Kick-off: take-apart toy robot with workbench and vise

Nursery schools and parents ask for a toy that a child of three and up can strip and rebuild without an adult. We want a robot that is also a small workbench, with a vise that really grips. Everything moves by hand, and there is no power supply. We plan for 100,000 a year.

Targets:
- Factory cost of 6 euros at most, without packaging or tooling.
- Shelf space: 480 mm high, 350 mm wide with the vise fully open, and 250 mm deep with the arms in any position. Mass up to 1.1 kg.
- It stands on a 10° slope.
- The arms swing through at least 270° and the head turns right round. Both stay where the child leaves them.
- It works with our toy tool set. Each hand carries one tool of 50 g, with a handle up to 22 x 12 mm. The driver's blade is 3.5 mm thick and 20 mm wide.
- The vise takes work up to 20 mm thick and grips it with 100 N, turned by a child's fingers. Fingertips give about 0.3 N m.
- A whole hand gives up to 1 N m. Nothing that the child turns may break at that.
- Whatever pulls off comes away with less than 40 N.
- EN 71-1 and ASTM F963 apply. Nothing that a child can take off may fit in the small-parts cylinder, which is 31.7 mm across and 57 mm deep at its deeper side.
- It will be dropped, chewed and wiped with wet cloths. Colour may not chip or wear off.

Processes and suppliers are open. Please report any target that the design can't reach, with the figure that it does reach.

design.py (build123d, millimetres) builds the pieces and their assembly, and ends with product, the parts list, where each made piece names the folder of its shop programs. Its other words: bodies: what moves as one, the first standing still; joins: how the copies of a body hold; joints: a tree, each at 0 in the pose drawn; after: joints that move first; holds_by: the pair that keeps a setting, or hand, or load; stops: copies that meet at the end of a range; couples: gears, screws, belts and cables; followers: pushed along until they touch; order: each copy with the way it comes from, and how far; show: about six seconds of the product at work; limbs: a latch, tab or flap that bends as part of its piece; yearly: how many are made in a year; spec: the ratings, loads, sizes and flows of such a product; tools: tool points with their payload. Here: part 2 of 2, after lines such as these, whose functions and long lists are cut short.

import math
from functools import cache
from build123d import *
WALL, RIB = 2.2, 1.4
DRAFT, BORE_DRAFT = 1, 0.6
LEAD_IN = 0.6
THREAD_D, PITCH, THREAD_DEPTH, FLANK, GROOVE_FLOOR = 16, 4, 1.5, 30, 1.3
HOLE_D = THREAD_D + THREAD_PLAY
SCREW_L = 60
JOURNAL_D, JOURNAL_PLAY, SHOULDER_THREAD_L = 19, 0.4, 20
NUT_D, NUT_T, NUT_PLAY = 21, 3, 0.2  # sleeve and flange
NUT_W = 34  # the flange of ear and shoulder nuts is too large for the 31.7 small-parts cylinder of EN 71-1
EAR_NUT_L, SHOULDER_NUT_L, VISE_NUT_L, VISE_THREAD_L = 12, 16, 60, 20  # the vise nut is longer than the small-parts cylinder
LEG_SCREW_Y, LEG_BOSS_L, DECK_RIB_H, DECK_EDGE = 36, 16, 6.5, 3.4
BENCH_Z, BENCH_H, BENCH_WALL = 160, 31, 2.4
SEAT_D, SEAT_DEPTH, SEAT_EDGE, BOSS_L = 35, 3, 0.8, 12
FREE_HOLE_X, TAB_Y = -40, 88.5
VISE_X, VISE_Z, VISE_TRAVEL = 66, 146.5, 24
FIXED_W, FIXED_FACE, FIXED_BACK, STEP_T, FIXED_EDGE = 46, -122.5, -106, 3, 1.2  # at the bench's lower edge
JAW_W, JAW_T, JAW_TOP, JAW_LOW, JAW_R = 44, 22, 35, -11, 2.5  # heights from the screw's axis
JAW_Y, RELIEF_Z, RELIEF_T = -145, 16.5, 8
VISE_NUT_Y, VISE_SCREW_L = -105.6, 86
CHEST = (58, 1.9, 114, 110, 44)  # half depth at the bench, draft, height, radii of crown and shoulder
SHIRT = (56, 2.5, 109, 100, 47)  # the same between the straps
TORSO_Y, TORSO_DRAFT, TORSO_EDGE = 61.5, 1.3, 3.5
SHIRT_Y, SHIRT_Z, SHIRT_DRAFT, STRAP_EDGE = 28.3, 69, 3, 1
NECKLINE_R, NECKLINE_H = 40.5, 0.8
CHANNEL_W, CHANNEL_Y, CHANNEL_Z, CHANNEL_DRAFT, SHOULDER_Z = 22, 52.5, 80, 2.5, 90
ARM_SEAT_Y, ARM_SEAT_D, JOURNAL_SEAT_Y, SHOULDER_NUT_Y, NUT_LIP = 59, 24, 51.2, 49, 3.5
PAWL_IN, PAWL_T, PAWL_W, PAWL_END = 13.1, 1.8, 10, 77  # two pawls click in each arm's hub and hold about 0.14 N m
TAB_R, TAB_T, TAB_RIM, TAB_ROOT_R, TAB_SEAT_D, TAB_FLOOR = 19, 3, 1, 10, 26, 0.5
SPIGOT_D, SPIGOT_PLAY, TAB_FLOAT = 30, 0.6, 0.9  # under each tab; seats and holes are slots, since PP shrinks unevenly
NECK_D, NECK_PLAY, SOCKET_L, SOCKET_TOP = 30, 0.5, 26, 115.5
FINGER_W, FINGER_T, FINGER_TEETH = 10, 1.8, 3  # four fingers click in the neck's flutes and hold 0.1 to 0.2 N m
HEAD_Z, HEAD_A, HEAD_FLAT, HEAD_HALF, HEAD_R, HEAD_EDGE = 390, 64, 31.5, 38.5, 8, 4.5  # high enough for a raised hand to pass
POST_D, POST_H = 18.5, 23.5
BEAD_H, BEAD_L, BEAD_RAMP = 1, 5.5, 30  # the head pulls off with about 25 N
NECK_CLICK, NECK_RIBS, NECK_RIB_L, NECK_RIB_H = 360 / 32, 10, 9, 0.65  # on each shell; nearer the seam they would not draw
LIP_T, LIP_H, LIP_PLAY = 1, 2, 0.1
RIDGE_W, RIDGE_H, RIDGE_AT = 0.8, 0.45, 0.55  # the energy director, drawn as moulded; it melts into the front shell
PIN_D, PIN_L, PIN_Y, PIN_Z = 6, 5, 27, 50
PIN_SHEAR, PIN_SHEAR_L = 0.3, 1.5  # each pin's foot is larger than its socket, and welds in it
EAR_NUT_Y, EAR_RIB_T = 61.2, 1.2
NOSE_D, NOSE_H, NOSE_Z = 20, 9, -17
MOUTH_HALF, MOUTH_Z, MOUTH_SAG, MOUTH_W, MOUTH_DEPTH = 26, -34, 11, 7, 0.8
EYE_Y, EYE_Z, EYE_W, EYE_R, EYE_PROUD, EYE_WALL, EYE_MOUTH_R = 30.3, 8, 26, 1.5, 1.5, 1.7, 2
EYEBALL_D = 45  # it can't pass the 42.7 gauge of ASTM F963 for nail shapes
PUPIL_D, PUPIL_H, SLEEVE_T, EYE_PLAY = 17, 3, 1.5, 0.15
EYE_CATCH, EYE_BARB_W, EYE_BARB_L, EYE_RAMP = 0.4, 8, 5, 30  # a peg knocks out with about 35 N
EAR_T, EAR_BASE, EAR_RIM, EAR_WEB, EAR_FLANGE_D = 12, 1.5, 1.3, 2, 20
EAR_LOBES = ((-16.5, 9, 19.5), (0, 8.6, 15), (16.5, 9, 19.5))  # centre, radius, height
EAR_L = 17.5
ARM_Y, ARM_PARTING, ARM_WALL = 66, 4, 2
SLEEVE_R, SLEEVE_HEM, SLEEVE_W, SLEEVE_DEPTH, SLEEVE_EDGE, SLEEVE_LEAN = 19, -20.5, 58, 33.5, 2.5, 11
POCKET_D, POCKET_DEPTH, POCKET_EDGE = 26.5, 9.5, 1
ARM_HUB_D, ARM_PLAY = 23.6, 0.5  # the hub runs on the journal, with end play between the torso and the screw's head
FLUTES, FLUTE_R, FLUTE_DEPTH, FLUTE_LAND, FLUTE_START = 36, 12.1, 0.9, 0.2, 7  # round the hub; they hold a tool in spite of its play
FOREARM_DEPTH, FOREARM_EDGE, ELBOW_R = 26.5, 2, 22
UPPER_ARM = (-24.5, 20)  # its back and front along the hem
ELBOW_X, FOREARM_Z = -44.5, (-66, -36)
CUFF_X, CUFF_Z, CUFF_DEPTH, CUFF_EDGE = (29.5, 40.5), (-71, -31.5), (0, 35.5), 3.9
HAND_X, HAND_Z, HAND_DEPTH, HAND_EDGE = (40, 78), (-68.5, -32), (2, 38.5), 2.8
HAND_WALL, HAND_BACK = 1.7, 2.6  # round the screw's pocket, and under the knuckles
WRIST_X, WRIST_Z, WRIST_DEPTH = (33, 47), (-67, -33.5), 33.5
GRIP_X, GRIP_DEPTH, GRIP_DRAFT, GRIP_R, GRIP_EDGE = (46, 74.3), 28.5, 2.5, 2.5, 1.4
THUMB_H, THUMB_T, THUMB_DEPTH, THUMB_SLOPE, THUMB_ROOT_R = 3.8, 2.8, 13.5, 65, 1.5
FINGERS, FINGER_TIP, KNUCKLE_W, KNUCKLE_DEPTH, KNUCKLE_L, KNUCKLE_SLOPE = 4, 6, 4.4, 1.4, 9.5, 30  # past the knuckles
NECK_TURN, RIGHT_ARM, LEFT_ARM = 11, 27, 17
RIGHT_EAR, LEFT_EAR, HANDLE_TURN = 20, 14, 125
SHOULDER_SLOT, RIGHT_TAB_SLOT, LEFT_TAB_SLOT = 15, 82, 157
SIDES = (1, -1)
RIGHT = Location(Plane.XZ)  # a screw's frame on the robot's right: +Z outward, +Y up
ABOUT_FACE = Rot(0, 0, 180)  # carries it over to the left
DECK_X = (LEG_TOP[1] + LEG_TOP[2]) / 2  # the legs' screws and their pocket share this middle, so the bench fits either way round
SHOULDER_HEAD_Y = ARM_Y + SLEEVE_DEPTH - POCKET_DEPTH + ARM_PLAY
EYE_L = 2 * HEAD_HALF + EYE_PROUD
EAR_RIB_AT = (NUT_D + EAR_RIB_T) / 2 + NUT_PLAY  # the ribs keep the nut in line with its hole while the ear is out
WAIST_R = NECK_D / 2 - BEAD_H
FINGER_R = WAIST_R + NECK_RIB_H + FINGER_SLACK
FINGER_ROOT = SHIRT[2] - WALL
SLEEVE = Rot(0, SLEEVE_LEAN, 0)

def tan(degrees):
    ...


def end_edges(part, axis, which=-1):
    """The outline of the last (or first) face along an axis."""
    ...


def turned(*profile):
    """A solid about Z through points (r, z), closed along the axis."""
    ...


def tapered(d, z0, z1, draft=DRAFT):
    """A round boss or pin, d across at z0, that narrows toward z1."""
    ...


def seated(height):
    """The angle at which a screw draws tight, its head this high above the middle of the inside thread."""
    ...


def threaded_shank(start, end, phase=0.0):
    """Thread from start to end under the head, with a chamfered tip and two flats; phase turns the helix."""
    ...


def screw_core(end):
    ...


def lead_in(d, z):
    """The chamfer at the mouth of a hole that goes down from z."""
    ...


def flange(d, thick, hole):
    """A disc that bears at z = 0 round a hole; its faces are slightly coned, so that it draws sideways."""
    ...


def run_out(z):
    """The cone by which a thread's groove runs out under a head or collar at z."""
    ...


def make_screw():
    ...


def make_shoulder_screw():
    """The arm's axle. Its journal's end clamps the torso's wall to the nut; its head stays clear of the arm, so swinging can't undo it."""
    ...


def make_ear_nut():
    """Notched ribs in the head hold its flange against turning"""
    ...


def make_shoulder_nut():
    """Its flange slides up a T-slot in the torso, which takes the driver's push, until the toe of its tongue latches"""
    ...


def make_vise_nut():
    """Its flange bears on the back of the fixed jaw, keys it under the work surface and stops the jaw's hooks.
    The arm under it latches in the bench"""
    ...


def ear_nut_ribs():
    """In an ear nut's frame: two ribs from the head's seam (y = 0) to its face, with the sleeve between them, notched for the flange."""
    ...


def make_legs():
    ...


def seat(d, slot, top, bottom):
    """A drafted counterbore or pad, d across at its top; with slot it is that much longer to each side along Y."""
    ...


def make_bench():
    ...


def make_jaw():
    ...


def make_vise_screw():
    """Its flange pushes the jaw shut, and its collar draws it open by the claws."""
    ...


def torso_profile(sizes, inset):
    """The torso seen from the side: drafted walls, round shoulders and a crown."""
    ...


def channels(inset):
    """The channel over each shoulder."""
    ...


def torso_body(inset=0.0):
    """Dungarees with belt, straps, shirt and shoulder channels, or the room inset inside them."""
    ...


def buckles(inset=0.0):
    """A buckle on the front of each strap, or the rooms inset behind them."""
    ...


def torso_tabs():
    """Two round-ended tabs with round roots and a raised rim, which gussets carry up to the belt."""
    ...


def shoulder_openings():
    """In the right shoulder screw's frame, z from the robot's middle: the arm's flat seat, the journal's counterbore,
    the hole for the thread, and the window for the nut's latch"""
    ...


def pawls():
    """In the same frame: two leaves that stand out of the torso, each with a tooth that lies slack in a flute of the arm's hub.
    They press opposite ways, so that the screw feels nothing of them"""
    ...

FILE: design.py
def nut_slot():
    """Behind the right shoulder: a pad for the nut's flange, a lipped rib along each of its edges, and a stop above it"""
    high, slope = CHEST[2] - SHOULDER_Z, tan(BORE_DRAFT)
    edge, back = NUT_W / 2 + NUT_PLAY + (NUT_W / 2 - high) * slope, SHOULDER_NUT_Y - NUT_T - NUT_PLAY + (high - NUT_W / 2) * slope
    thick, lip = 1.3 + 2 * (high + NUT_W / 2) * slope, NUT_W / 2 - NUT_LIP
    with BuildPart() as slot:
        with BuildSketch(Plane.XY.offset(CHEST[2])):
            with Locations((0, high * slope - SHOULDER_NUT_Y)):
                Rectangle(CHANNEL_W + 1, TORSO_Y - SHOULDER_NUT_Y, align=(Align.CENTER, Align.MAX))
        extrude(amount=CHANNEL_Z - WALL - CHEST[2], taper=BORE_DRAFT)
        add(channels(WALL / 2), mode=Mode.SUBTRACT)
        for s in SIDES:
            with BuildSketch(Plane.XY.offset(CHEST[2])):
                Polygon(*[(s * x, -y) for x, y in ((edge, TORSO_Y), (edge, back), (lip, back), (lip, back - thick), (edge + thick, back - thick),
                                                   (edge + thick, TORSO_Y))][::-s], align=None)
            extrude(amount=-high - NUT_W / 2, taper=BORE_DRAFT)
        with BuildSketch(Plane.XY.offset(CHEST[2])):
            with Locations((0, -SHOULDER_NUT_Y)):
                Rectangle(RIB, 2 * NUT_T)
        extrude(amount=NUT_W / 2 + NUT_PLAY - high, taper=BORE_DRAFT)
        add(torso_body(WALL / 2), mode=Mode.INTERSECT)
    return slot.part


def socket_gaps():
    """They part the lower end of the neck's socket into four fingers"""
    foot, corner = SOCKET_TOP - SOCKET_L, (FINGER_W + NECK_D / 2) / 2
    with BuildPart() as gaps:
        with BuildSketch(Plane.XY.offset(foot - 1)):
            with GridLocations(2 * corner, 2 * corner, 2, 2):
                Rectangle(NECK_D / 2, NECK_D / 2)
        extrude(amount=FINGER_ROOT - foot + 1, taper=DRAFT)
        Cylinder(FINGER_R - 0.5, 3 * SOCKET_TOP, mode=Mode.SUBTRACT)
    return gaps.part


def neck_tooth(way):
    """The section of a rib on the neck (way 1) or of a tooth on a finger (way -1), about the middle of its foot"""
    run, sunk = WAIST_R * math.radians(NECK_CLICK) / 2 - FLUTE_LAND, 0.3
    foot = FLUTE_LAND / 2 + run * (1 + sunk / NECK_RIB_H)
    with BuildSketch() as tooth:
        Polygon((-sunk, -foot), (NECK_RIB_H, -FLUTE_LAND / 2), (NECK_RIB_H, FLUTE_LAND / 2), (-sunk, foot), align=None, rotation=90 - 90 * way)
    return tooth.sketch


def finger_teeth():
    """The teeth of the four fingers, which run out toward the roots"""
    foot = SOCKET_TOP - SOCKET_L
    with BuildPart() as tooth:
        with BuildSketch(Plane.XY.offset(foot)):
            with Locations((FINGER_R, 0)):
                add(neck_tooth(-1))
        lean = Vector((NECK_D + NECK_PLAY) / 2 - WAIST_R, 0, FINGER_ROOT - foot)
        extrude(amount=lean.length, dir=lean.normalized())
    return [Rot(0, 0, 90 * finger + NECK_CLICK * (k - FINGER_TEETH // 2)) * tooth.part for finger in range(4) for k in range(FINGER_TEETH)]


def make_torso():
    roof, foot, bore = SHIRT[2] - WALL / 2, SOCKET_TOP - SOCKET_L, (NECK_D + NECK_PLAY) / 2
    shoulders = [turn * Pos(0, 0, SHOULDER_Z) * RIGHT for turn in (Location(), ABOUT_FACE)]
    with BuildPart() as neckline:
        extrude(torso_profile(SHIRT, -NECKLINE_H), amount=SHIRT_Y + 4, both=True)
        add(tapered(2 * NECKLINE_R + 2, SHIRT_Z, SOCKET_TOP, 2), mode=Mode.INTERSECT)
    with BuildPart() as socket:  # a ring that guides the neck, and four fingers that spring over its bead
        r = NECK_D / 2 + WALL
        add(turned((r, SOCKET_TOP), (r + 0.2, roof), (bore + FINGER_T, roof), (FINGER_R + FINGER_T, foot)))
        add(socket_gaps(), mode=Mode.SUBTRACT)
    with BuildPart() as torso:
        add(torso_body())
        add(neckline.part)
        add(buckles())
        add(torso_tabs())
        add([torso_body(WALL), buckles(WALL)], mode=Mode.SUBTRACT)
        add(socket.part)
        add(turned((bore + 1.1, SOCKET_TOP + 0.5), (bore, SOCKET_TOP - LEAD_IN), (bore - 0.1, FINGER_ROOT), (FINGER_R - 0.02, foot - 1)),
            mode=Mode.SUBTRACT)
        add(finger_teeth())
        slot = nut_slot()
        add([slot, ABOUT_FACE * slot])
        with Locations(*shoulders):
            add(shoulder_openings(), mode=Mode.SUBTRACT)
            add(pawls())
        with Locations(*[(0, s * TAB_Y) for s in SIDES]):
            add(turned((SPIGOT_D / 2, 0.5), (SPIGOT_D / 2 - 0.15, 1 - SEAT_DEPTH), (SPIGOT_D / 2 - 1, -SEAT_DEPTH)))
            add(turned((TAB_SEAT_D / 2 + 0.05, TAB_T + 2), (TAB_SEAT_D / 2 - 0.2, TAB_FLOOR)), mode=Mode.SUBTRACT)
            add(seat(HOLE_D + 0.5, TAB_FLOAT, TAB_FLOOR + 0.5, -SEAT_DEPTH - 0.5), mode=Mode.SUBTRACT)
    return torso.part


# ---------------------------------------------------------------- head
def head_outline(inset, x=0.0):
    a, b = HEAD_A - inset, HEAD_FLAT - inset * tan(22.5)
    with BuildSketch(Plane.YZ.offset(x)) as outline:
        Polygon((a, b), (b, a), (-b, a), (-a, b), (-a, -b), (-b, -a), (b, -a), (a, -b), align=None)
        fillet(outline.vertices(), HEAD_R - inset)
    return outline.sketch


@cache
def head_body(inset=0.0):
    """Half of the head, from its seam to +X, with half of the post and of the neck; or the room inset inside it."""
    r, root, top = POST_D / 2 - inset, HEAD_A - 0.3 - inset, HEAD_A + POST_H - inset
    neck, seat = NECK_D / 2, BENCH_Z + SOCKET_TOP - HEAD_Z
    bead = seat - SOCKET_L - 0.1
    ramp = bead - BEAD_H / tan(BEAD_RAMP)
    with BuildPart() as body:
        extrude(head_outline(inset), amount=HEAD_HALF - inset, taper=DRAFT)
        fillet(end_edges(body, Axis.X), HEAD_EDGE - inset)
        with BuildSketch(Plane.YZ) as post:
            Polygon((0, root - 1), (r + 2.5, root - 1), (r + 2.5, root), (r, root), (r, top), (0, top), align=None)
            fillet([v for v in post.vertices() if abs(v.X - r) < 0.01], 1.5)
        revolve(axis=Axis.Z)
        if inset:
            bore = (neck + WAIST_R) / 2 - inset
            add(turned((bore, 5 - HEAD_A), (bore, bead - BEAD_L + inset + 0.5), (0.01, bead - BEAD_L + inset)))
        else:  # the neck, with a collar to stand on, ribs for the fingers, and a bead that a child can pull through its socket
            add(turned((neck, 1 - HEAD_A), (neck, seat + 2 * WALL), (neck + WALL + 0.5, seat + WALL), (neck + WALL + 0.5, seat), (neck, seat),
                       (neck, seat - SOCKET_TOP + FINGER_ROOT),
                       (WAIST_R, seat - SOCKET_TOP + FINGER_ROOT - 5), (WAIST_R, bead), (neck, ramp), (neck, ramp - 0.5),
                       (WAIST_R - 0.3, bead - BEAD_L + 0.3), (0.01, bead - BEAD_L)))
            with BuildSketch(Plane.XY.offset(ramp)):
                with PolarLocations(WAIST_R, NECK_RIBS, (1 - NECK_RIBS) * NECK_CLICK / 2, NECK_RIBS * NECK_CLICK):
                    add(neck_tooth(1))
            extrude(amount=NECK_RIB_L)
        split(bisect_by=Plane.YZ)
    return body.part


def eye_width(x):
    """The tapered eye peg's width where it passes x in the head."""
    return EYE_W + 2 * (x + HEAD_HALF + EYE_PROUD) * tan(BORE_DRAFT)


def eye_tunnel(front, wall=0.0):
    """A square tunnel from the face toward the seam. The peg's barbs catch behind the front one; the rear one leaves them room."""
    face, end = HEAD_HALF - wall / 2, 0 if front or not wall else EYE_BARB_L + 1
    grown = face * tan(DRAFT) + EYE_PLAY + wall
    with BuildPart() as tunnel:
        with BuildSketch(Plane.YZ.offset(face)):
            with Locations(*[(s * EYE_Y, EYE_Z) for s in SIDES]):
                RectangleRounded(eye_width(0) + 2 * grown, eye_width(0) + 2 * grown, EYE_R + grown)
        extrude(amount=end - face, taper=DRAFT)
    return tunnel.part


def head_lip(play):
    """The stepped rim by which the rear shell enters the front one, broken at post, neck and ears"""
    with BuildPart() as lip:
        extrude(head_outline(WALL - LIP_T - play, -0.5), amount=LIP_H + play + 0.5, taper=DRAFT)
        extrude(head_outline(WALL + 2 * play, -0.5), amount=LIP_H + 1, mode=Mode.SUBTRACT)
        Box(10, NECK_D + 8 - 4 * play, 3 * HEAD_A, mode=Mode.SUBTRACT)
        Box(10, 3 * HEAD_A, 2 * EAR_RIB_AT + 4 - 4 * play, mode=Mode.SUBTRACT)
    return lip.part


def weld_ridge():
    """The energy director on the rear shell's seam: round the head, and along both sides of post and neck"""
    lean, sunk = math.degrees(math.atan((RIDGE_W - 0.1) / 2 / RIDGE_H)), 0.1
    half, waist = RIDGE_W / 2 + sunk * tan(lean), WAIST_R - (WALL - BEAD_H / 2) / 2
    neck_end = BENCH_Z + SOCKET_TOP - SOCKET_L - HEAD_Z - BEAD_L + WALL
    with BuildPart() as ridge:
        extrude(head_outline(RIDGE_AT - half, -sunk), amount=RIDGE_H + sunk, taper=lean)
        extrude(head_outline(RIDGE_AT + half - (RIDGE_H + 2 * sunk) * tan(lean), RIDGE_H + sunk), amount=-RIDGE_H - 3 * sunk, taper=lean,
                mode=Mode.SUBTRACT)
        Box(10, 3 * HEAD_A, HOLE_D + 1, mode=Mode.SUBTRACT)
        for y, start, end in (((POST_D - WALL) / 2, HEAD_A - WALL, HEAD_A + POST_H - WALL), (waist, WALL - HEAD_A, neck_end)):
            with Locations((0, 0, start)):
                Box(10, 2 * y, 4 * WALL, mode=Mode.SUBTRACT)
            with BuildSketch(Plane.YZ.offset(-sunk)):
                with Locations(*[(s * y, (start + end) / 2) for s in SIDES]):
                    Rectangle(2 * half, abs(end - start))
            extrude(amount=RIDGE_H + sunk, taper=lean)
    return ridge.part


def head_pins():
    return [Location((0, a * PIN_Y, b * PIN_Z), (0, 90, 0)) for a in SIDES for b in SIDES]


def head_shell(front):
    """What both shells have, from the seam to +X: eye sleeves, half of each ear's hole, and ribs for the ear nuts."""
    ribs = (Pos(0, -EAR_NUT_Y, 0) * RIGHT * Rot(0, 0, -90) * ear_nut_ribs()) & head_body(WALL / 2)
    with BuildPart() as shell:
        add(head_body())
        add(head_body(WALL), mode=Mode.SUBTRACT)
        add(eye_tunnel(front, SLEEVE_T))
        add(eye_tunnel(front), mode=Mode.SUBTRACT)
        mouths = shell.faces().sort_by(Axis.X)[-1].inner_wires()
        fillet([edge for mouth in mouths for edge in mouth.edges()], EYE_MOUTH_R)
        add([ribs, ribs.mirror(Plane.XZ)])
        with Locations(*[Location((0, s * HEAD_A, 0), (90, 0, 90)) for s in SIDES]):
            Cylinder(HOLE_D / 2, 3 * WALL, mode=Mode.SUBTRACT)
    return shell.part


def make_front_shell():
    """The face. Its nose and mouth, and the sockets behind it"""
    inner = HEAD_HALF - WALL
    with BuildPart() as shell:
        add(head_shell(True))
        add(head_lip(LIP_PLAY), mode=Mode.SUBTRACT)
        with Locations(*head_pins()):
            add(tapered(PIN_D + 2 * RIB, inner + 1, 0, BORE_DRAFT))
            add(tapered(PIN_D + 0.1, -0.1, inner, BORE_DRAFT), mode=Mode.SUBTRACT)
        with Locations(Location((0, 0, NOSE_Z), (0, 90, 0))):
            add(tapered(NOSE_D, inner + 1, HEAD_HALF + NOSE_H, 15))
            fillet(end_edges(shell, Axis.X), 3)
            add(tapered(NOSE_D - 2 * WALL + 1, inner - 1, inner + NOSE_H, 15), mode=Mode.SUBTRACT)
        with BuildSketch(Plane.YZ.offset(HEAD_HALF)):
            with BuildLine(mode=Mode.PRIVATE) as smile:
                ThreePointArc((-MOUTH_HALF, MOUTH_Z), (0, MOUTH_Z - MOUTH_SAG), (MOUTH_HALF, MOUTH_Z))
            SlotArc(smile.edge(), MOUTH_W)
        extrude(amount=MOUTH_DEPTH, both=True, mode=Mode.SUBTRACT)
    return shell.part


def make_rear_shell():
    """The back of the head. A lip and four cross-shaped pins locate the face; a ridge and the pins' feet weld to it"""
    length, foot = HEAD_HALF - WALL / 2, (PIN_D + 0.1 + PIN_SHEAR) / 2
    with BuildPart() as pin:
        for turn in (0, 90):
            with BuildSketch(Plane.XY.offset(-length)):
                Rectangle(PIN_D + 1 + 2 * length * tan(BORE_DRAFT), RIB + 0.5, rotation=turn)
            extrude(amount=length + PIN_L, taper=BORE_DRAFT)
        add(turned((foot + (length + PIN_SHEAR_L) * tan(BORE_DRAFT), -length), (foot, PIN_SHEAR_L), (PIN_D / 2 - 0.1, PIN_SHEAR_L + 0.3),
                   (PIN_D / 2 - 0.15, PIN_L - 1), (PIN_D / 2 - 0.8, PIN_L)), mode=Mode.INTERSECT)
    with BuildPart() as shell:
        add(head_shell(False).mirror(Plane.YZ))
        add([head_lip(0), weld_ridge()])
        with Locations(*head_pins()):
            add(pin.part)
    return shell.part


def make_eye():
    """A hollow square peg that is knocked through the head."""
    with BuildPart() as eye:
        with BuildSketch():
            wide = eye_width(HEAD_HALF)
            RectangleRounded(wide, wide, EYE_R + (wide - eye_width(0)) / 2)
        extrude(amount=-EYE_L, taper=BORE_DRAFT)
        chamfer(end_edges(eye, Axis.Z, 0), 0.4)
        with BuildSketch(Plane.XZ):  # two barbs, ramped both ways
            side, start = eye_width(0) / 2, -HEAD_HALF - 0.1
            root, crest = side - 0.2, side + EYE_PLAY + EYE_CATCH
            Polygon((root, start + (EYE_PLAY + 0.2) / tan(EYE_RAMP)), (crest, start - EYE_CATCH / tan(EYE_RAMP)),
                    (crest, start - 1.5), (root, start - EYE_BARB_L), align=None)
            mirror(about=Plane.YZ)
        extrude(amount=EYE_BARB_W / 2, both=True)
        with BuildSketch(Plane.YZ) as ball:
            r, p = EYEBALL_D / 2, PUPIL_D / 2
            Polygon((0, 0), (r, 0), (r - 0.1, WALL), (p + 1, WALL), (p, WALL + PUPIL_H), (0, WALL + PUPIL_H), align=None)
            fillet([v for v in ball.vertices() if v.X > 1 and v.Y > 1], 1)
        revolve(axis=Axis.Z)
        with BuildSketch(Plane.XY.offset(-EYE_L)):
            RectangleRounded(EYE_W - 2 * EYE_WALL, EYE_W - 2 * EYE_WALL, 1.2)
        extrude(amount=EYE_L, taper=BORE_DRAFT, mode=Mode.SUBTRACT)
        add(tapered(PUPIL_D - WALL, -1, PUPIL_H, 15), mode=Mode.SUBTRACT)
    return eye.part


def make_ear():
    """A wing screw: three lobes, each cored from both sides to a web."""
    with BuildPart() as wings:
        for inset, start, mode in ((0, 0, Mode.ADD), (EAR_RIM, EAR_T / 2, Mode.SUBTRACT)):
            for centre, radius, height in EAR_LOBES:
                with BuildSketch(Plane.YZ.offset(start)):
                    with BuildLine():
                        left, right, foot = centre - radius + inset, centre + radius - inset, EAR_BASE + inset
                        Polyline((left, height - radius), (left, foot), (right, foot), (right, height - radius))
                        ThreePointArc((right, height - radius), (centre, height - inset), (left, height - radius))
                    make_face()
                extrude(amount=(EAR_WEB - EAR_T) / 2 if inset else EAR_T / 2, taper=DRAFT, mode=mode)
        mirror(about=Plane.YZ)
    with BuildPart() as ear:
        add(threaded_shank(0.3, EAR_L, seated(HEAD_A - EAR_NUT_Y + EAR_NUT_L / 2) - LEFT_EAR))
        add(run_out(0))
        add(flange(EAR_FLANGE_D, EAR_BASE + 0.4, HOLE_D))
        add(wings.part)
        add(screw_core(EAR_L), mode=Mode.SUBTRACT)
    return ear.part


# ---------------------------------------------------------------- arms
def in_sleeve(x, z):
    spot = (SLEEVE * Pos(x, 0, z)).position
    return spot.X, spot.Z


def sleeve_outline(inset=0.0):
    """A bell: round over the shoulder, flaring to a straight hem."""
    corner = Vector(SLEEVE_W / 2, SLEEVE_HEM)
    lean = math.atan2(corner.Y, corner.X) + math.acos(SLEEVE_R / corner.length)
    r, hem = SLEEVE_R - inset, SLEEVE_HEM + inset
    x, z = r * math.cos(lean), r * math.sin(lean)
    half = x + (z - hem) * math.tan(lean)
    with BuildSketch(Plane.XZ) as outline:
        with BuildLine():
            Polyline((-x, z), (-half, hem), (half, hem), (x, z))
            ThreePointArc((x, z), (0, r), (-x, z))
        make_face()
        fillet(outline.vertices().group_by(Axis.Y)[0], max(SLEEVE_EDGE + 0.7 - inset, 1.3))
    return SLEEVE * outline.sketch


def forearm_outline(inset=0.0):
    """From inside the sleeve round the elbow to inside the cuff."""
    top = SLEEVE_HEM + 2 + 3 * inset
    back, front = in_sleeve(UPPER_ARM[0] + 1.5 * inset, top), in_sleeve(UPPER_ARM[1] - inset, top)
    low, high, wrist = FOREARM_Z[0] + inset, FOREARM_Z[1] - inset, CUFF_X[1] - 2
    crook, elbow = (front[0] - (front[1] - high) * tan(SLEEVE_LEAN), high), (ELBOW_X + inset, low)
    ends = [back, (wrist, low), (wrist, high), front]
    with BuildSketch(Plane.XZ) as outline:
        Polygon(ends[0], elbow, ends[1], ends[2], crook, ends[3], align=None)
        for corner, radius in ((elbow, ELBOW_R - inset), (crook, 1.5 + inset), *((end, FOREARM_EDGE + 0.6) for end in ends)):
            fillet(outline.vertices().sort_by_distance((*corner, 0))[0], radius)
    return outline.sketch


def hand_outline(x, z, radius, inset=0.0):
    with BuildSketch(Plane.XZ) as outline:
        with Locations((sum(x) / 2, sum(z) / 2)):
            RectangleRounded(x[1] - x[0] - 2 * inset, z[1] - z[0] - 2 * inset, max(radius + 0.7 - inset, 1.3))
    return outline.sketch


def arm_block(outline, depths, inner_edge, outer_edge):
    """An outline drawn both ways from the arm's parting, with draft and rounded edges."""
    widest = max(depths[0], ARM_PARTING)
    with BuildPart() as block:
        extrude(Pos(0, widest, 0) * outline, amount=depths[1] - widest, dir=(0, 1, 0), taper=DRAFT)
        fillet(end_edges(block, Axis.Y), outer_edge)
        if depths[0] < widest:
            extrude(Pos(0, widest, 0) * outline, amount=widest - depths[0], dir=(0, -1, 0), taper=DRAFT)
        if inner_edge:
            fillet(end_edges(block, Axis.Y, 0), inner_edge)
    return block.part


def hand_lean(y):
    """What draft takes off each side of the fist at the depth y."""
    return (y - HAND_DEPTH[0]) * tan(BORE_DRAFT)


def hand_slab(low, top):
    """All that lies between two heights of the fist, which close in with its draft."""
    far = HAND_DEPTH[1] + 2
    with BuildPart() as slab:
        with BuildSketch(Plane.YZ):
            Polygon((-2, low + hand_lean(-2)), (far, low + hand_lean(far)), (far, top - hand_lean(far)), (-2, top - hand_lean(-2)), align=None)
        extrude(amount=2 * HAND_X[1])
    return slab.part


def hand_plan(x, depth, radius=0.0, near_draft=GRIP_DRAFT):
    """A plan under the fist, open toward the torso, that narrows with its draft up to depth."""
    with BuildSketch(Plane.XY.offset(HAND_Z[0] - 2)) as plan:
        Polygon((x[0], 0), (x[1], 0), (x[1] - depth * tan(GRIP_DRAFT), depth), (x[0] + depth * tan(near_draft), depth), align=None)
        if radius:
            fillet(plan.vertices().group_by(Axis.Y)[-1], radius)
    return plan.sketch


@cache
def arm_room(inset):
    """Sleeve, forearm, cuff, wrist, fist and the ball of the thumb are cored from the side that faces the torso"""
    thinner, (low, top) = ARM_WALL - inset, HAND_Z
    ball = hand_outline((HAND_X[0] + 0.5, GRIP_X[0] + 6), (top - 8, top + THUMB_H - 1), HAND_EDGE, inset)
    with BuildPart() as room:
        extrude(hand_plan((HAND_X[0] + inset, GRIP_X[1] + thinner), HAND_DEPTH[1] - HAND_BACK + thinner, 0, DRAFT), amount=-low)
        add(hand_slab(low + inset, top - inset), mode=Mode.INTERSECT)
        fillet([e for e in room.edges() if e.center().Y > 1], 0.6)
        for outline, depth in ((sleeve_outline(inset), SLEEVE_DEPTH), (forearm_outline(inset), FOREARM_DEPTH),
                               (hand_outline(CUFF_X, CUFF_Z, CUFF_EDGE, inset), CUFF_DEPTH[1]),
                               (hand_outline(WRIST_X, WRIST_Z, HAND_EDGE, inset), WRIST_DEPTH), (ball, THUMB_DEPTH - 1)):
            add(arm_block(outline, (ARM_PARTING, depth - inset), 0, 0.6))
            extrude(Pos(0, ARM_PARTING, 0) * outline, amount=ARM_PARTING + 1, dir=(0, -1, 0), taper=-BORE_DRAFT)
    return room.part

@cache
def grip():
    """The hole through the fist that takes a tool's handle, rounded at both mouths. Under the thumb it lies open toward the torso,
    past the round fingertips, so that the mould's core draws out of it without a slide."""
    (low, top), (near, far), flare = HAND_Z, GRIP_X, 0.8 * GRIP_EDGE
    tip = (HAND_X[1] - far) / 2 + 0.1
    with BuildPart() as walls:
        add(hand_slab(low - 0.05, top + 0.05))
        extrude(hand_plan(GRIP_X, GRIP_DEPTH, GRIP_R), amount=-low, mode=Mode.SUBTRACT)
        fillet([e for e in walls.edges(Select.NEW) if e.center().Y > 1], GRIP_EDGE)
    with BuildPart() as hole:
        extrude(hand_plan((near - flare, far + flare), GRIP_DEPTH + flare, GRIP_R + flare), amount=-low)
        add(walls.part, mode=Mode.SUBTRACT)
        with BuildSketch(Plane.XY.offset(low - 2)):
            with Locations(((far + HAND_X[1]) / 2 - (FINGER_TIP + tip) * tan(GRIP_DRAFT), FINGER_TIP + tip)):
                Rectangle(4 * tip, FINGER_TIP + tip, align=(Align.CENTER, Align.MAX))
                Circle(tip, mode=Mode.SUBTRACT)
        extrude(amount=-low)
        add(hand_slab(low - 1, top + THUMB_H - THUMB_T), mode=Mode.INTERSECT)
    return hole.part


def knuckle_groove():
    """A round-shouldered groove between two fingers: it sinks into the back of the hand, and runs round the knuckles to the tips."""
    back, half = HAND_DEPTH[1], KNUCKLE_W / 2
    knuckle, sunk = (HAND_X[1] - back * tan(GRIP_DRAFT), back), (HAND_X[1] - KNUCKLE_L, back)
    start = (sunk[0] - 3 * KNUCKLE_DEPTH, back + 3 * KNUCKLE_DEPTH * tan(KNUCKLE_SLOPE))
    with BuildPart() as groove:
        with BuildLine() as path:
            Polyline((HAND_X[1], 0), knuckle, sunk, start)
            for corner, radius in ((knuckle, HAND_EDGE), (sunk, KNUCKLE_L / 2)):
                fillet(path.vertices().sort_by_distance(corner)[0], radius)
        with BuildSketch(Plane(path.line @ 0, x_dir=(0, 0, 1), z_dir=path.line % 0)) as section:
            side = ((half + 1, 0.8), (half + 1, 0.2), (half - 0.7, -0.25))
            Polygon(*side, (0, -KNUCKLE_DEPTH - 0.4), *[(-z, high) for z, high in reversed(side)], align=None)
            fillet([v for v in section.vertices() if v.Y < 0], 1.2)
        sweep()
    return groove.part


def hand():
    """A fist with all its edges round. The thumb swells out of its top, from the heel across to the first finger."""
    (low, top), (inner, back) = HAND_Z, HAND_DEPTH
    foot, crest = THUMB_DEPTH + (THUMB_H - THUMB_T) / tan(THUMB_SLOPE), THUMB_DEPTH - THUMB_T / tan(THUMB_SLOPE)
    with BuildPart() as fist:
        with BuildSketch(Plane.YZ) as side:
            Polygon((inner, low), (back, low + hand_lean(back)), (back, top - hand_lean(back)), (foot, top - hand_lean(foot)),
                    (crest, top + THUMB_H - hand_lean(crest)), (inner, top + THUMB_H), align=None)
            fillet([v for v in side.vertices() if abs(v.X - back) < 0.01 or abs(v.X - crest) < 0.01], HAND_EDGE + 0.4)
            fillet(side.vertices().sort_by_distance((foot, top, 0))[0], THUMB_ROOT_R)
        extrude(amount=2 * HAND_X[1])
        extrude(hand_plan(HAND_X, back + 1, 0, BORE_DRAFT), amount=-low, mode=Mode.INTERSECT)
        fillet([e for e in end_edges(fist, Axis.X, 0) + end_edges(fist, Axis.X) if e.center().Y > inner + 0.1], HAND_EDGE)
        fillet(end_edges(fist, Axis.Y, 0), ARM_PARTING - inner - 0.1)
        add(arm_block(hand_outline(WRIST_X, WRIST_Z, HAND_EDGE), (ARM_PARTING, WRIST_DEPTH), 0, 1))
        add(grip(), mode=Mode.SUBTRACT)
        with Locations(*[(0, 0, low + k * (top - low) / FINGERS) for k in range(1, FINGERS)]):
            add(knuckle_groove(), mode=Mode.SUBTRACT)
    return fist.part


def flutes():
    """The fluted length of the hub, along Z from the sleeve's inner rim, with a lead-in for the pawls"""
    end, land = SLEEVE_DEPTH - POCKET_DEPTH - ARM_WALL + 0.5, math.degrees(FLUTE_LAND / 2 / (FLUTE_R + FLUTE_DEPTH))
    tooth = ((0, 0), (FLUTE_DEPTH, 180 / FLUTES - land), (FLUTE_DEPTH, 180 / FLUTES + land))
    with BuildPart() as ring:
        for z in (FLUTE_START - 1.5, end):
            r = FLUTE_R + (z - FLUTE_START) * tan(BORE_DRAFT)
            with BuildSketch(Plane.XY.offset(z)):
                Polygon(*[Vector(r + high, 0).rotate(Axis.Z, RIGHT_ARM + 360 * k / FLUTES + turn) for k in range(FLUTES) for high, turn in tooth],
                        align=None)
        loft(ruled=True)
        add(turned((FLUTE_R - 0.8, FLUTE_START - 1.5), (FLUTE_R + 2 * FLUTE_DEPTH, FLUTE_START + 0.6), (FLUTE_R + 2 * FLUTE_DEPTH, end)),
            mode=Mode.INTERSECT)
    return ring.part


@cache
def make_left_arm():
    floor, seat = SLEEVE_DEPTH - POCKET_DEPTH, ARM_SEAT_Y - ARM_Y
    bore, under = (JOURNAL_D + JOURNAL_PLAY) / 2, floor - ARM_WALL
    with BuildPart() as arm:
        add(arm_block(sleeve_outline(), (0, SLEEVE_DEPTH), 0, SLEEVE_EDGE))
        add(arm_block(forearm_outline(), (ARM_PARTING, FOREARM_DEPTH), 0, FOREARM_EDGE))
        add(arm_block(hand_outline(CUFF_X, CUFF_Z, CUFF_EDGE), CUFF_DEPTH, CUFF_EDGE, CUFF_EDGE))
        add(hand())
        add(arm_room(ARM_WALL), mode=Mode.SUBTRACT)
        with Locations(Rot(-90, 0, 0)):
            add(tapered(POCKET_D + 2 * HAND_WALL, SLEEVE_DEPTH - 1, under))
            add([tapered(ARM_HUB_D, under + 1, seat, BORE_DRAFT), flutes()])
            add(tapered(POCKET_D, SLEEVE_DEPTH + 0.1, floor), mode=Mode.SUBTRACT)
            add(tapered(2 * bore, floor + 0.1, seat - 0.1, -BORE_DRAFT), mode=Mode.SUBTRACT)
            add(lead_in(2 * bore, floor), mode=Mode.SUBTRACT)
        mouth = [e for e in arm.edges().filter_by(GeomType.CIRCLE) if abs(e.radius - POCKET_D / 2) < 0.05]
        fillet(mouth, POCKET_EDGE)
    return arm.part


def make_right_arm():
    left = make_left_arm()
    with BuildPart() as arm:
        add(left.mirror(Plane.XZ))
    return arm.part


if __name__ == "__main__":
    screw, shoulder_screw, eye, ear = make_screw(), make_shoulder_screw(), make_eye(), make_ear()
    shoulder_nut, ear_nut = make_shoulder_nut(), make_ear_nut()
    shoulder_z = BENCH_Z + SHOULDER_Z
    shoulders = [Pos(0, 0, shoulder_z) * side * RIGHT for side in (Location(), ABOUT_FACE)]
    head = Location((0, 0, HEAD_Z), (0, 0, NECK_TURN))
    ears = [head * side * RIGHT for side in (Location(), ABOUT_FACE)]
    vise = Pos(VISE_X, 0, VISE_Z) * RIGHT
    assembly = Compound(children=[
        Location((0, 0, 0)) * make_legs(),  # Legs-1
        Location((0, 0, BENCH_Z)) * make_bench(),  # Bench-1
        Location((0, 0, BENCH_Z)) * make_torso(),  # Torso-1
        Location((0, -TAB_Y, BENCH_Z + TAB_FLOOR), (0, 0, RIGHT_TAB_SLOT)) * screw,  # Screw-1
        Location((0, TAB_Y, BENCH_Z + TAB_FLOOR), (0, 0, LEFT_TAB_SLOT)) * screw,  # Screw-2
        *[Location((DECK_X, -s * LEG_SCREW_Y, BENCH_Z - SEAT_DEPTH)) * screw for s in SIDES],  # Screw
        *[place * Pos(0, 0, SHOULDER_NUT_Y) * shoulder_nut for place in shoulders],  # Shoulder nut
        *[place * Location((0, 0, SHOULDER_HEAD_Y), (0, 0, SHOULDER_SLOT)) * shoulder_screw for place in shoulders],  # Shoulder screw
        Location((0, -ARM_Y, shoulder_z), (0, -RIGHT_ARM, 0)) * make_right_arm(),  # Right arm-1
        Location((0, ARM_Y, shoulder_z), (0, -LEFT_ARM, 0)) * make_left_arm(),  # Left arm-1
        head * make_rear_shell(),  # Rear shell-1
        head * make_front_shell(),  # Front shell-1
        *[place * Pos(0, 0, EAR_NUT_Y) * ear_nut for place in ears],  # Ear nut
        *[place * Location((0, 0, HEAD_A), (0, 0, turn)) * ear for place, turn in zip(ears, (RIGHT_EAR, LEFT_EAR))],  # Ear
        *[head * Location((HEAD_HALF, -s * EYE_Y, EYE_Z), (0, 90, 0)) * eye for s in SIDES],  # Eye
        vise * Pos(0, 0, -VISE_NUT_Y) * make_vise_nut(),  # Vise nut-1
        Location((VISE_X, JAW_Y, VISE_Z)) * make_jaw(),  # Jaw-1
        vise * Location((0, 0, -JAW_Y), (0, 0, HANDLE_TURN)) * make_vise_screw(),  # Vise screw-1
    ])

# ---------------------------------------------------------------- product
BLUE, WHITE, YELLOW, RED = "#1470b4 plastic", "#f4f0e6 plastic", "#f7c200 plastic", "#d6301f plastic"
UP, DOWN, TO_RIGHT, TO_LEFT = [0, 0, 1], [0, 0, -1], [0, -1, 0], [0, 1, 0]
HANDS, ENDS = {"right": -1, "left": 1}, {"front": 1, "rear": -1}
SOCKET_FINGERS = {"front finger": (1, 0), "left finger": (0, 1), "rear finger": (-1, 0), "right finger": (0, -1)}
FACING = [math.cos(math.radians(NECK_TURN)), math.sin(math.radians(NECK_TURN)), 0]
EAR_WAYS = {"right": [FACING[1], -FACING[0], 0], "left": [-FACING[1], FACING[0], 0]}
SHOULDER, HEAD_CENTRE, VISE = [0, 0, BENCH_Z + SHOULDER_Z], [0, 0, HEAD_Z], [VISE_X, JAW_Y, VISE_Z]
ARM_SWING = (-19.8, 281.5)  # from the bench in front to the tab's gusset behind; the hand passes under the ears
VISE_SHUT = JAW_Y + JAW_T - FIXED_FACE - (VISE_Z + RELIEF_Z - BENCH_Z + BENCH_H) * tan(DRAFT)


def moulded(material, finish, *names):
    return {name: {"folder": name.lower().replace(" ", "_"), "material": material, "finish": finish} for name in names}


def screw_joint(name, on, at, way, out):
    """A screw that a child takes out; it is free when it has come this far out."""
    return {"name": name, "type": "screw", "on": on, "moves": name, "at": at, "axis": way, "pitch": PITCH,
            "range": [0, 360 * out / PITCH], "comes_out": True}


def in_fist(side, pose):
    """The middle of a hand's grip."""
    x, y, z = (Rot(0, -pose, 0) * Pos(sum(GRIP_X) / 2, side * (ARM_Y + (THUMB_DEPTH + GRIP_DEPTH) / 2), sum(HAND_Z) / 2)).position
    return [x, y, z + SHOULDER[2]]


def pawl(name, side, end):
    """One of the torso's pawls, which bends away from the hub about its root."""
    root = TORSO_Y - 1
    corners = [(end * FLUTE_R - end * 0.5, side * root, SHOULDER_Z - PAWL_W),
               (end * (PAWL_IN + 2 * PAWL_T), side * (PAWL_END + 1), SHOULDER_Z + PAWL_W)]
    return {"name": name, "of": "Torso-1", "box": [list(map(min, *corners)), list(map(max, *corners))],
            "at": [end * (PAWL_IN + PAWL_T / 2), side * root, SHOULDER[2]], "axis": [0, 0, -side * end], "range": [0, 4]}


def finger(name, x, y):
    """One of the socket's fingers, which bends away from the neck about its root."""
    root, half = FINGER_ROOT - WALL, FINGER_W / 2 + 1
    corners = [(x * r - y * t, y * r + x * t, z) for r, t, z in ((WAIST_R - 1, -half, SOCKET_TOP - SOCKET_L - 1), (FINGER_R + 3, half, root))]
    r = (NECK_D + FINGER_T) / 2
    return {"name": name, "of": "Torso-1", "box": [list(map(min, *corners)), list(map(max, *corners))],
            "at": [x * r, y * r, BENCH_Z + root], "axis": [y, -x, 0], "range": [0, 4]}


def screwed(copy, way, at, travel):
    return {"put": [copy], "from": way, "travel": travel, "lead": PITCH, "at": at}


product = {
    "name": "Take-apart robot with workbench and vise",
    "yearly": 100000,
    "pieces": {
        **moulded("PP", BLUE, "Legs", "Torso"),
        **moulded("PP", WHITE, "Bench"),
        **moulded("ABS", WHITE, "Jaw", "Vise nut"),
        **moulded("ABS", YELLOW, "Front shell", "Rear shell"),
        **moulded("PP", YELLOW, "Left arm", "Right arm"),
        **moulded("PP", RED, "Screw", "Shoulder screw", "Shoulder nut", "Ear", "Ear nut", "Eye", "Vise screw"),
    },
    "bodies": {
        "frame": ["Legs-1", "Bench-1", "Torso-1"],
        "head": ["Rear shell-1", "Front shell-1", "Ear nut-1", "Ear nut-2", "Eye-1", "Eye-2"],
        "right ear": ["Ear-1"], "left ear": ["Ear-2"],
        "right arm": ["Right arm-1"], "left arm": ["Left arm-1"],
        "jaw": ["Jaw-1"], "handle": ["Vise screw-1"],
        "right torso screw": ["Screw-1"], "left torso screw": ["Screw-2"],
        "right leg screw": ["Screw-3"], "left leg screw": ["Screw-4"],
        "right shoulder screw": ["Shoulder screw-1"], "left shoulder screw": ["Shoulder screw-2"],
    },
    "joins": [
        ["Front shell-1", "Rear shell-1", "weld"],  # ultrasonic, on the seam's ridge and the four pins
        # A child pulls head and eyes out again, so their catches are ramps and not ledges
        ["Eye-1", "Front shell-1", "snap"], ["Eye-2", "Front shell-1", "snap"],
        ["Rear shell-1", "Torso-1", "snap"], ["Front shell-1", "Torso-1", "snap"],
        ["Vise screw-1", "Jaw-1", "snap"],
        ["Shoulder nut-1", "Torso-1", "snap"], ["Shoulder nut-2", "Torso-1", "snap"], ["Vise nut-1", "Bench-1", "snap"],
    ],
    "joints": [
        {"name": "neck", "type": "hinge", "on": "frame", "moves": "head", "at": HEAD_CENTRE, "axis": UP, "holds_by": ["Rear shell-1", "Torso-1"]},
        *[{"name": f"{side} shoulder", "type": "hinge", "on": "frame", "moves": f"{side} arm", "at": SHOULDER, "axis": TO_RIGHT,
           "range": [end - pose for end in ARM_SWING],
           "holds_by": [f"{side.title()} arm-1", "Torso-1"]}
          for side, pose in (("right", RIGHT_ARM), ("left", LEFT_ARM))],
        *[screw_joint(f"{side} ear", "head", HEAD_CENTRE, way, EAR_L) for side, way in EAR_WAYS.items()],
        *[{**screw_joint(f"{side} torso screw", "frame", [0, s * TAB_Y, BENCH_Z], UP, SCREW_L - 5),
           "after": {f"{side} shoulder": 160}} for side, s in HANDS.items()],
        # The leg screws are reached once the torso is off
        *[screw_joint(f"{side} leg screw", "frame", [DECK_X, s * LEG_SCREW_Y, BENCH_Z], UP, SCREW_L) for side, s in HANDS.items()],
        *[screw_joint(f"{side} shoulder screw", "frame", SHOULDER, [0, s, 0], SHOULDER_THREAD_L) for side, s in HANDS.items()],
        {"name": "jaw", "type": "slide", "on": "frame", "moves": "jaw", "at": VISE, "axis": TO_RIGHT, "range": [VISE_SHUT, VISE_TRAVEL]},
        {"name": "vise screw", "type": "hinge", "on": "jaw", "moves": "handle", "at": VISE, "axis": TO_RIGHT,
         "range": [VISE_SHUT * 360 / PITCH, VISE_TRAVEL * 360 / PITCH]},
    ],
    "limbs": [*[pawl(f"{side} {end} pawl", s, way) for side, s in HANDS.items() for end, way in ENDS.items()],
              *[finger(name, *way) for name, way in SOCKET_FINGERS.items()]],
    "followers": [*[{"joint": f"{side} {end} pawl", "between": [f"{side} {end} pawl", f"{side.title()} arm-1"], "toward": -1}
                    for side in HANDS for end in ENDS],
                  *[{"joint": name, "between": [name, "Front shell-1", "Rear shell-1"], "toward": -1} for name in SOCKET_FINGERS]],
    "couples": [{"follows": "jaw", "drive": "vise screw", "ratio": PITCH / 360, "between": ["Vise nut-1", "Vise screw-1"]}],
    "stops": [
        {"joint": "jaw", "at": VISE_SHUT, "between": ["Jaw-1", "Bench-1"]},
        {"joint": "jaw", "at": VISE_TRAVEL, "between": ["Jaw-1", "Vise nut-1"]},
        *[{"joint": f"{side} shoulder", "at": end - pose, "between": [f"{side.title()} arm-1", stop]}
          for side, pose in (("right", RIGHT_ARM), ("left", LEFT_ARM)) for end, stop in zip(ARM_SWING, ("Bench-1", "Torso-1"))],
    ],
    "tools": [{"on": "Right arm-1", "at": in_fist(-1, RIGHT_ARM), "payload_kg": 0.05},
              {"on": "Left arm-1", "at": in_fist(1, LEFT_ARM), "payload_kg": 0.05}],
    "order": [
        {"put": ["Legs-1"]},
        {"group": "bench", "steps": [
            {"put": ["Bench-1"]},
            {"put": ["Jaw-1"], "from": TO_RIGHT, "travel": 70},
            {"put": ["Vise nut-1"], "from": DOWN, "travel": 40},
            screwed("Vise screw-1", TO_RIGHT, VISE, VISE_SCREW_L + 2)]},
        {"put": ["@bench"], "from": UP, "travel": 40},
        screwed("Screw-3", UP, [DECK_X, -LEG_SCREW_Y, 0], SCREW_L + 4),
        screwed("Screw-4", UP, [DECK_X, LEG_SCREW_Y, 0], SCREW_L + 4),
        {"group": "torso", "steps": [{"put": ["Torso-1"]}, {"put": ["Shoulder nut-1", "Shoulder nut-2"], "from": DOWN, "travel": 110}]},
        {"put": ["@torso"], "from": UP, "travel": 30},
        screwed("Screw-1", UP, [0, -TAB_Y, 0], SCREW_L + 4),
        screwed("Screw-2", UP, [0, TAB_Y, 0], SCREW_L + 4),
        {"put": ["Right arm-1"], "from": TO_RIGHT, "travel": 20},
        screwed("Shoulder screw-1", TO_RIGHT, SHOULDER, 85),
        {"put": ["Left arm-1"], "from": TO_LEFT, "travel": 20},
        screwed("Shoulder screw-2", TO_LEFT, SHOULDER, 85),
        {"group": "head", "steps": [
            {"put": ["Rear shell-1"]},
            {"put": ["Ear nut-1", "Ear nut-2"], "from": FACING, "travel": 25},
            {"put": ["Front shell-1"], "from": FACING, "travel": 25},
            {"put": ["Eye-1", "Eye-2"], "from": FACING, "travel": 90},
            screwed("Ear-1", EAR_WAYS["right"], HEAD_CENTRE, EAR_L + 2),
            screwed("Ear-2", EAR_WAYS["left"], HEAD_CENTRE, EAR_L + 2)]},
        {"put": ["@head"], "from": UP, "travel": 35},
    ],
    "show": [
        {"move": {"vise screw": 1800, "neck": -4 * NECK_CLICK}, "seconds": 1.8},
        {"move": {"right shoulder": 70, "left shoulder": -20, "neck": -3 * NECK_CLICK}, "seconds": 0.8},
        {"move": {"right shoulder": -30, "left shoulder": 70, "neck": NECK_CLICK, "right ear": 360, "left ear": 360}, "seconds": 1},
        {"move": {"right shoulder": 70, "left shoulder": -20, "neck": -3 * NECK_CLICK, "right ear": 0, "left ear": 0}, "seconds": 1},
        {"move": {"vise screw": 0, "right shoulder": 0, "left shoulder": 0, "neck": 0}, "seconds": 1.8},
    ],
    "spec": {
        "grams": 940,
        "work": [{"drive": "vise screw", "by": "finger", "out": "jaw", "travel": 20, "newtons": 100}],
        "loads": [{"joint": "vise screw", "newton_metres": 1}],  # a child's whole hand; 0.3 N m clamps with 70 N
    },
}
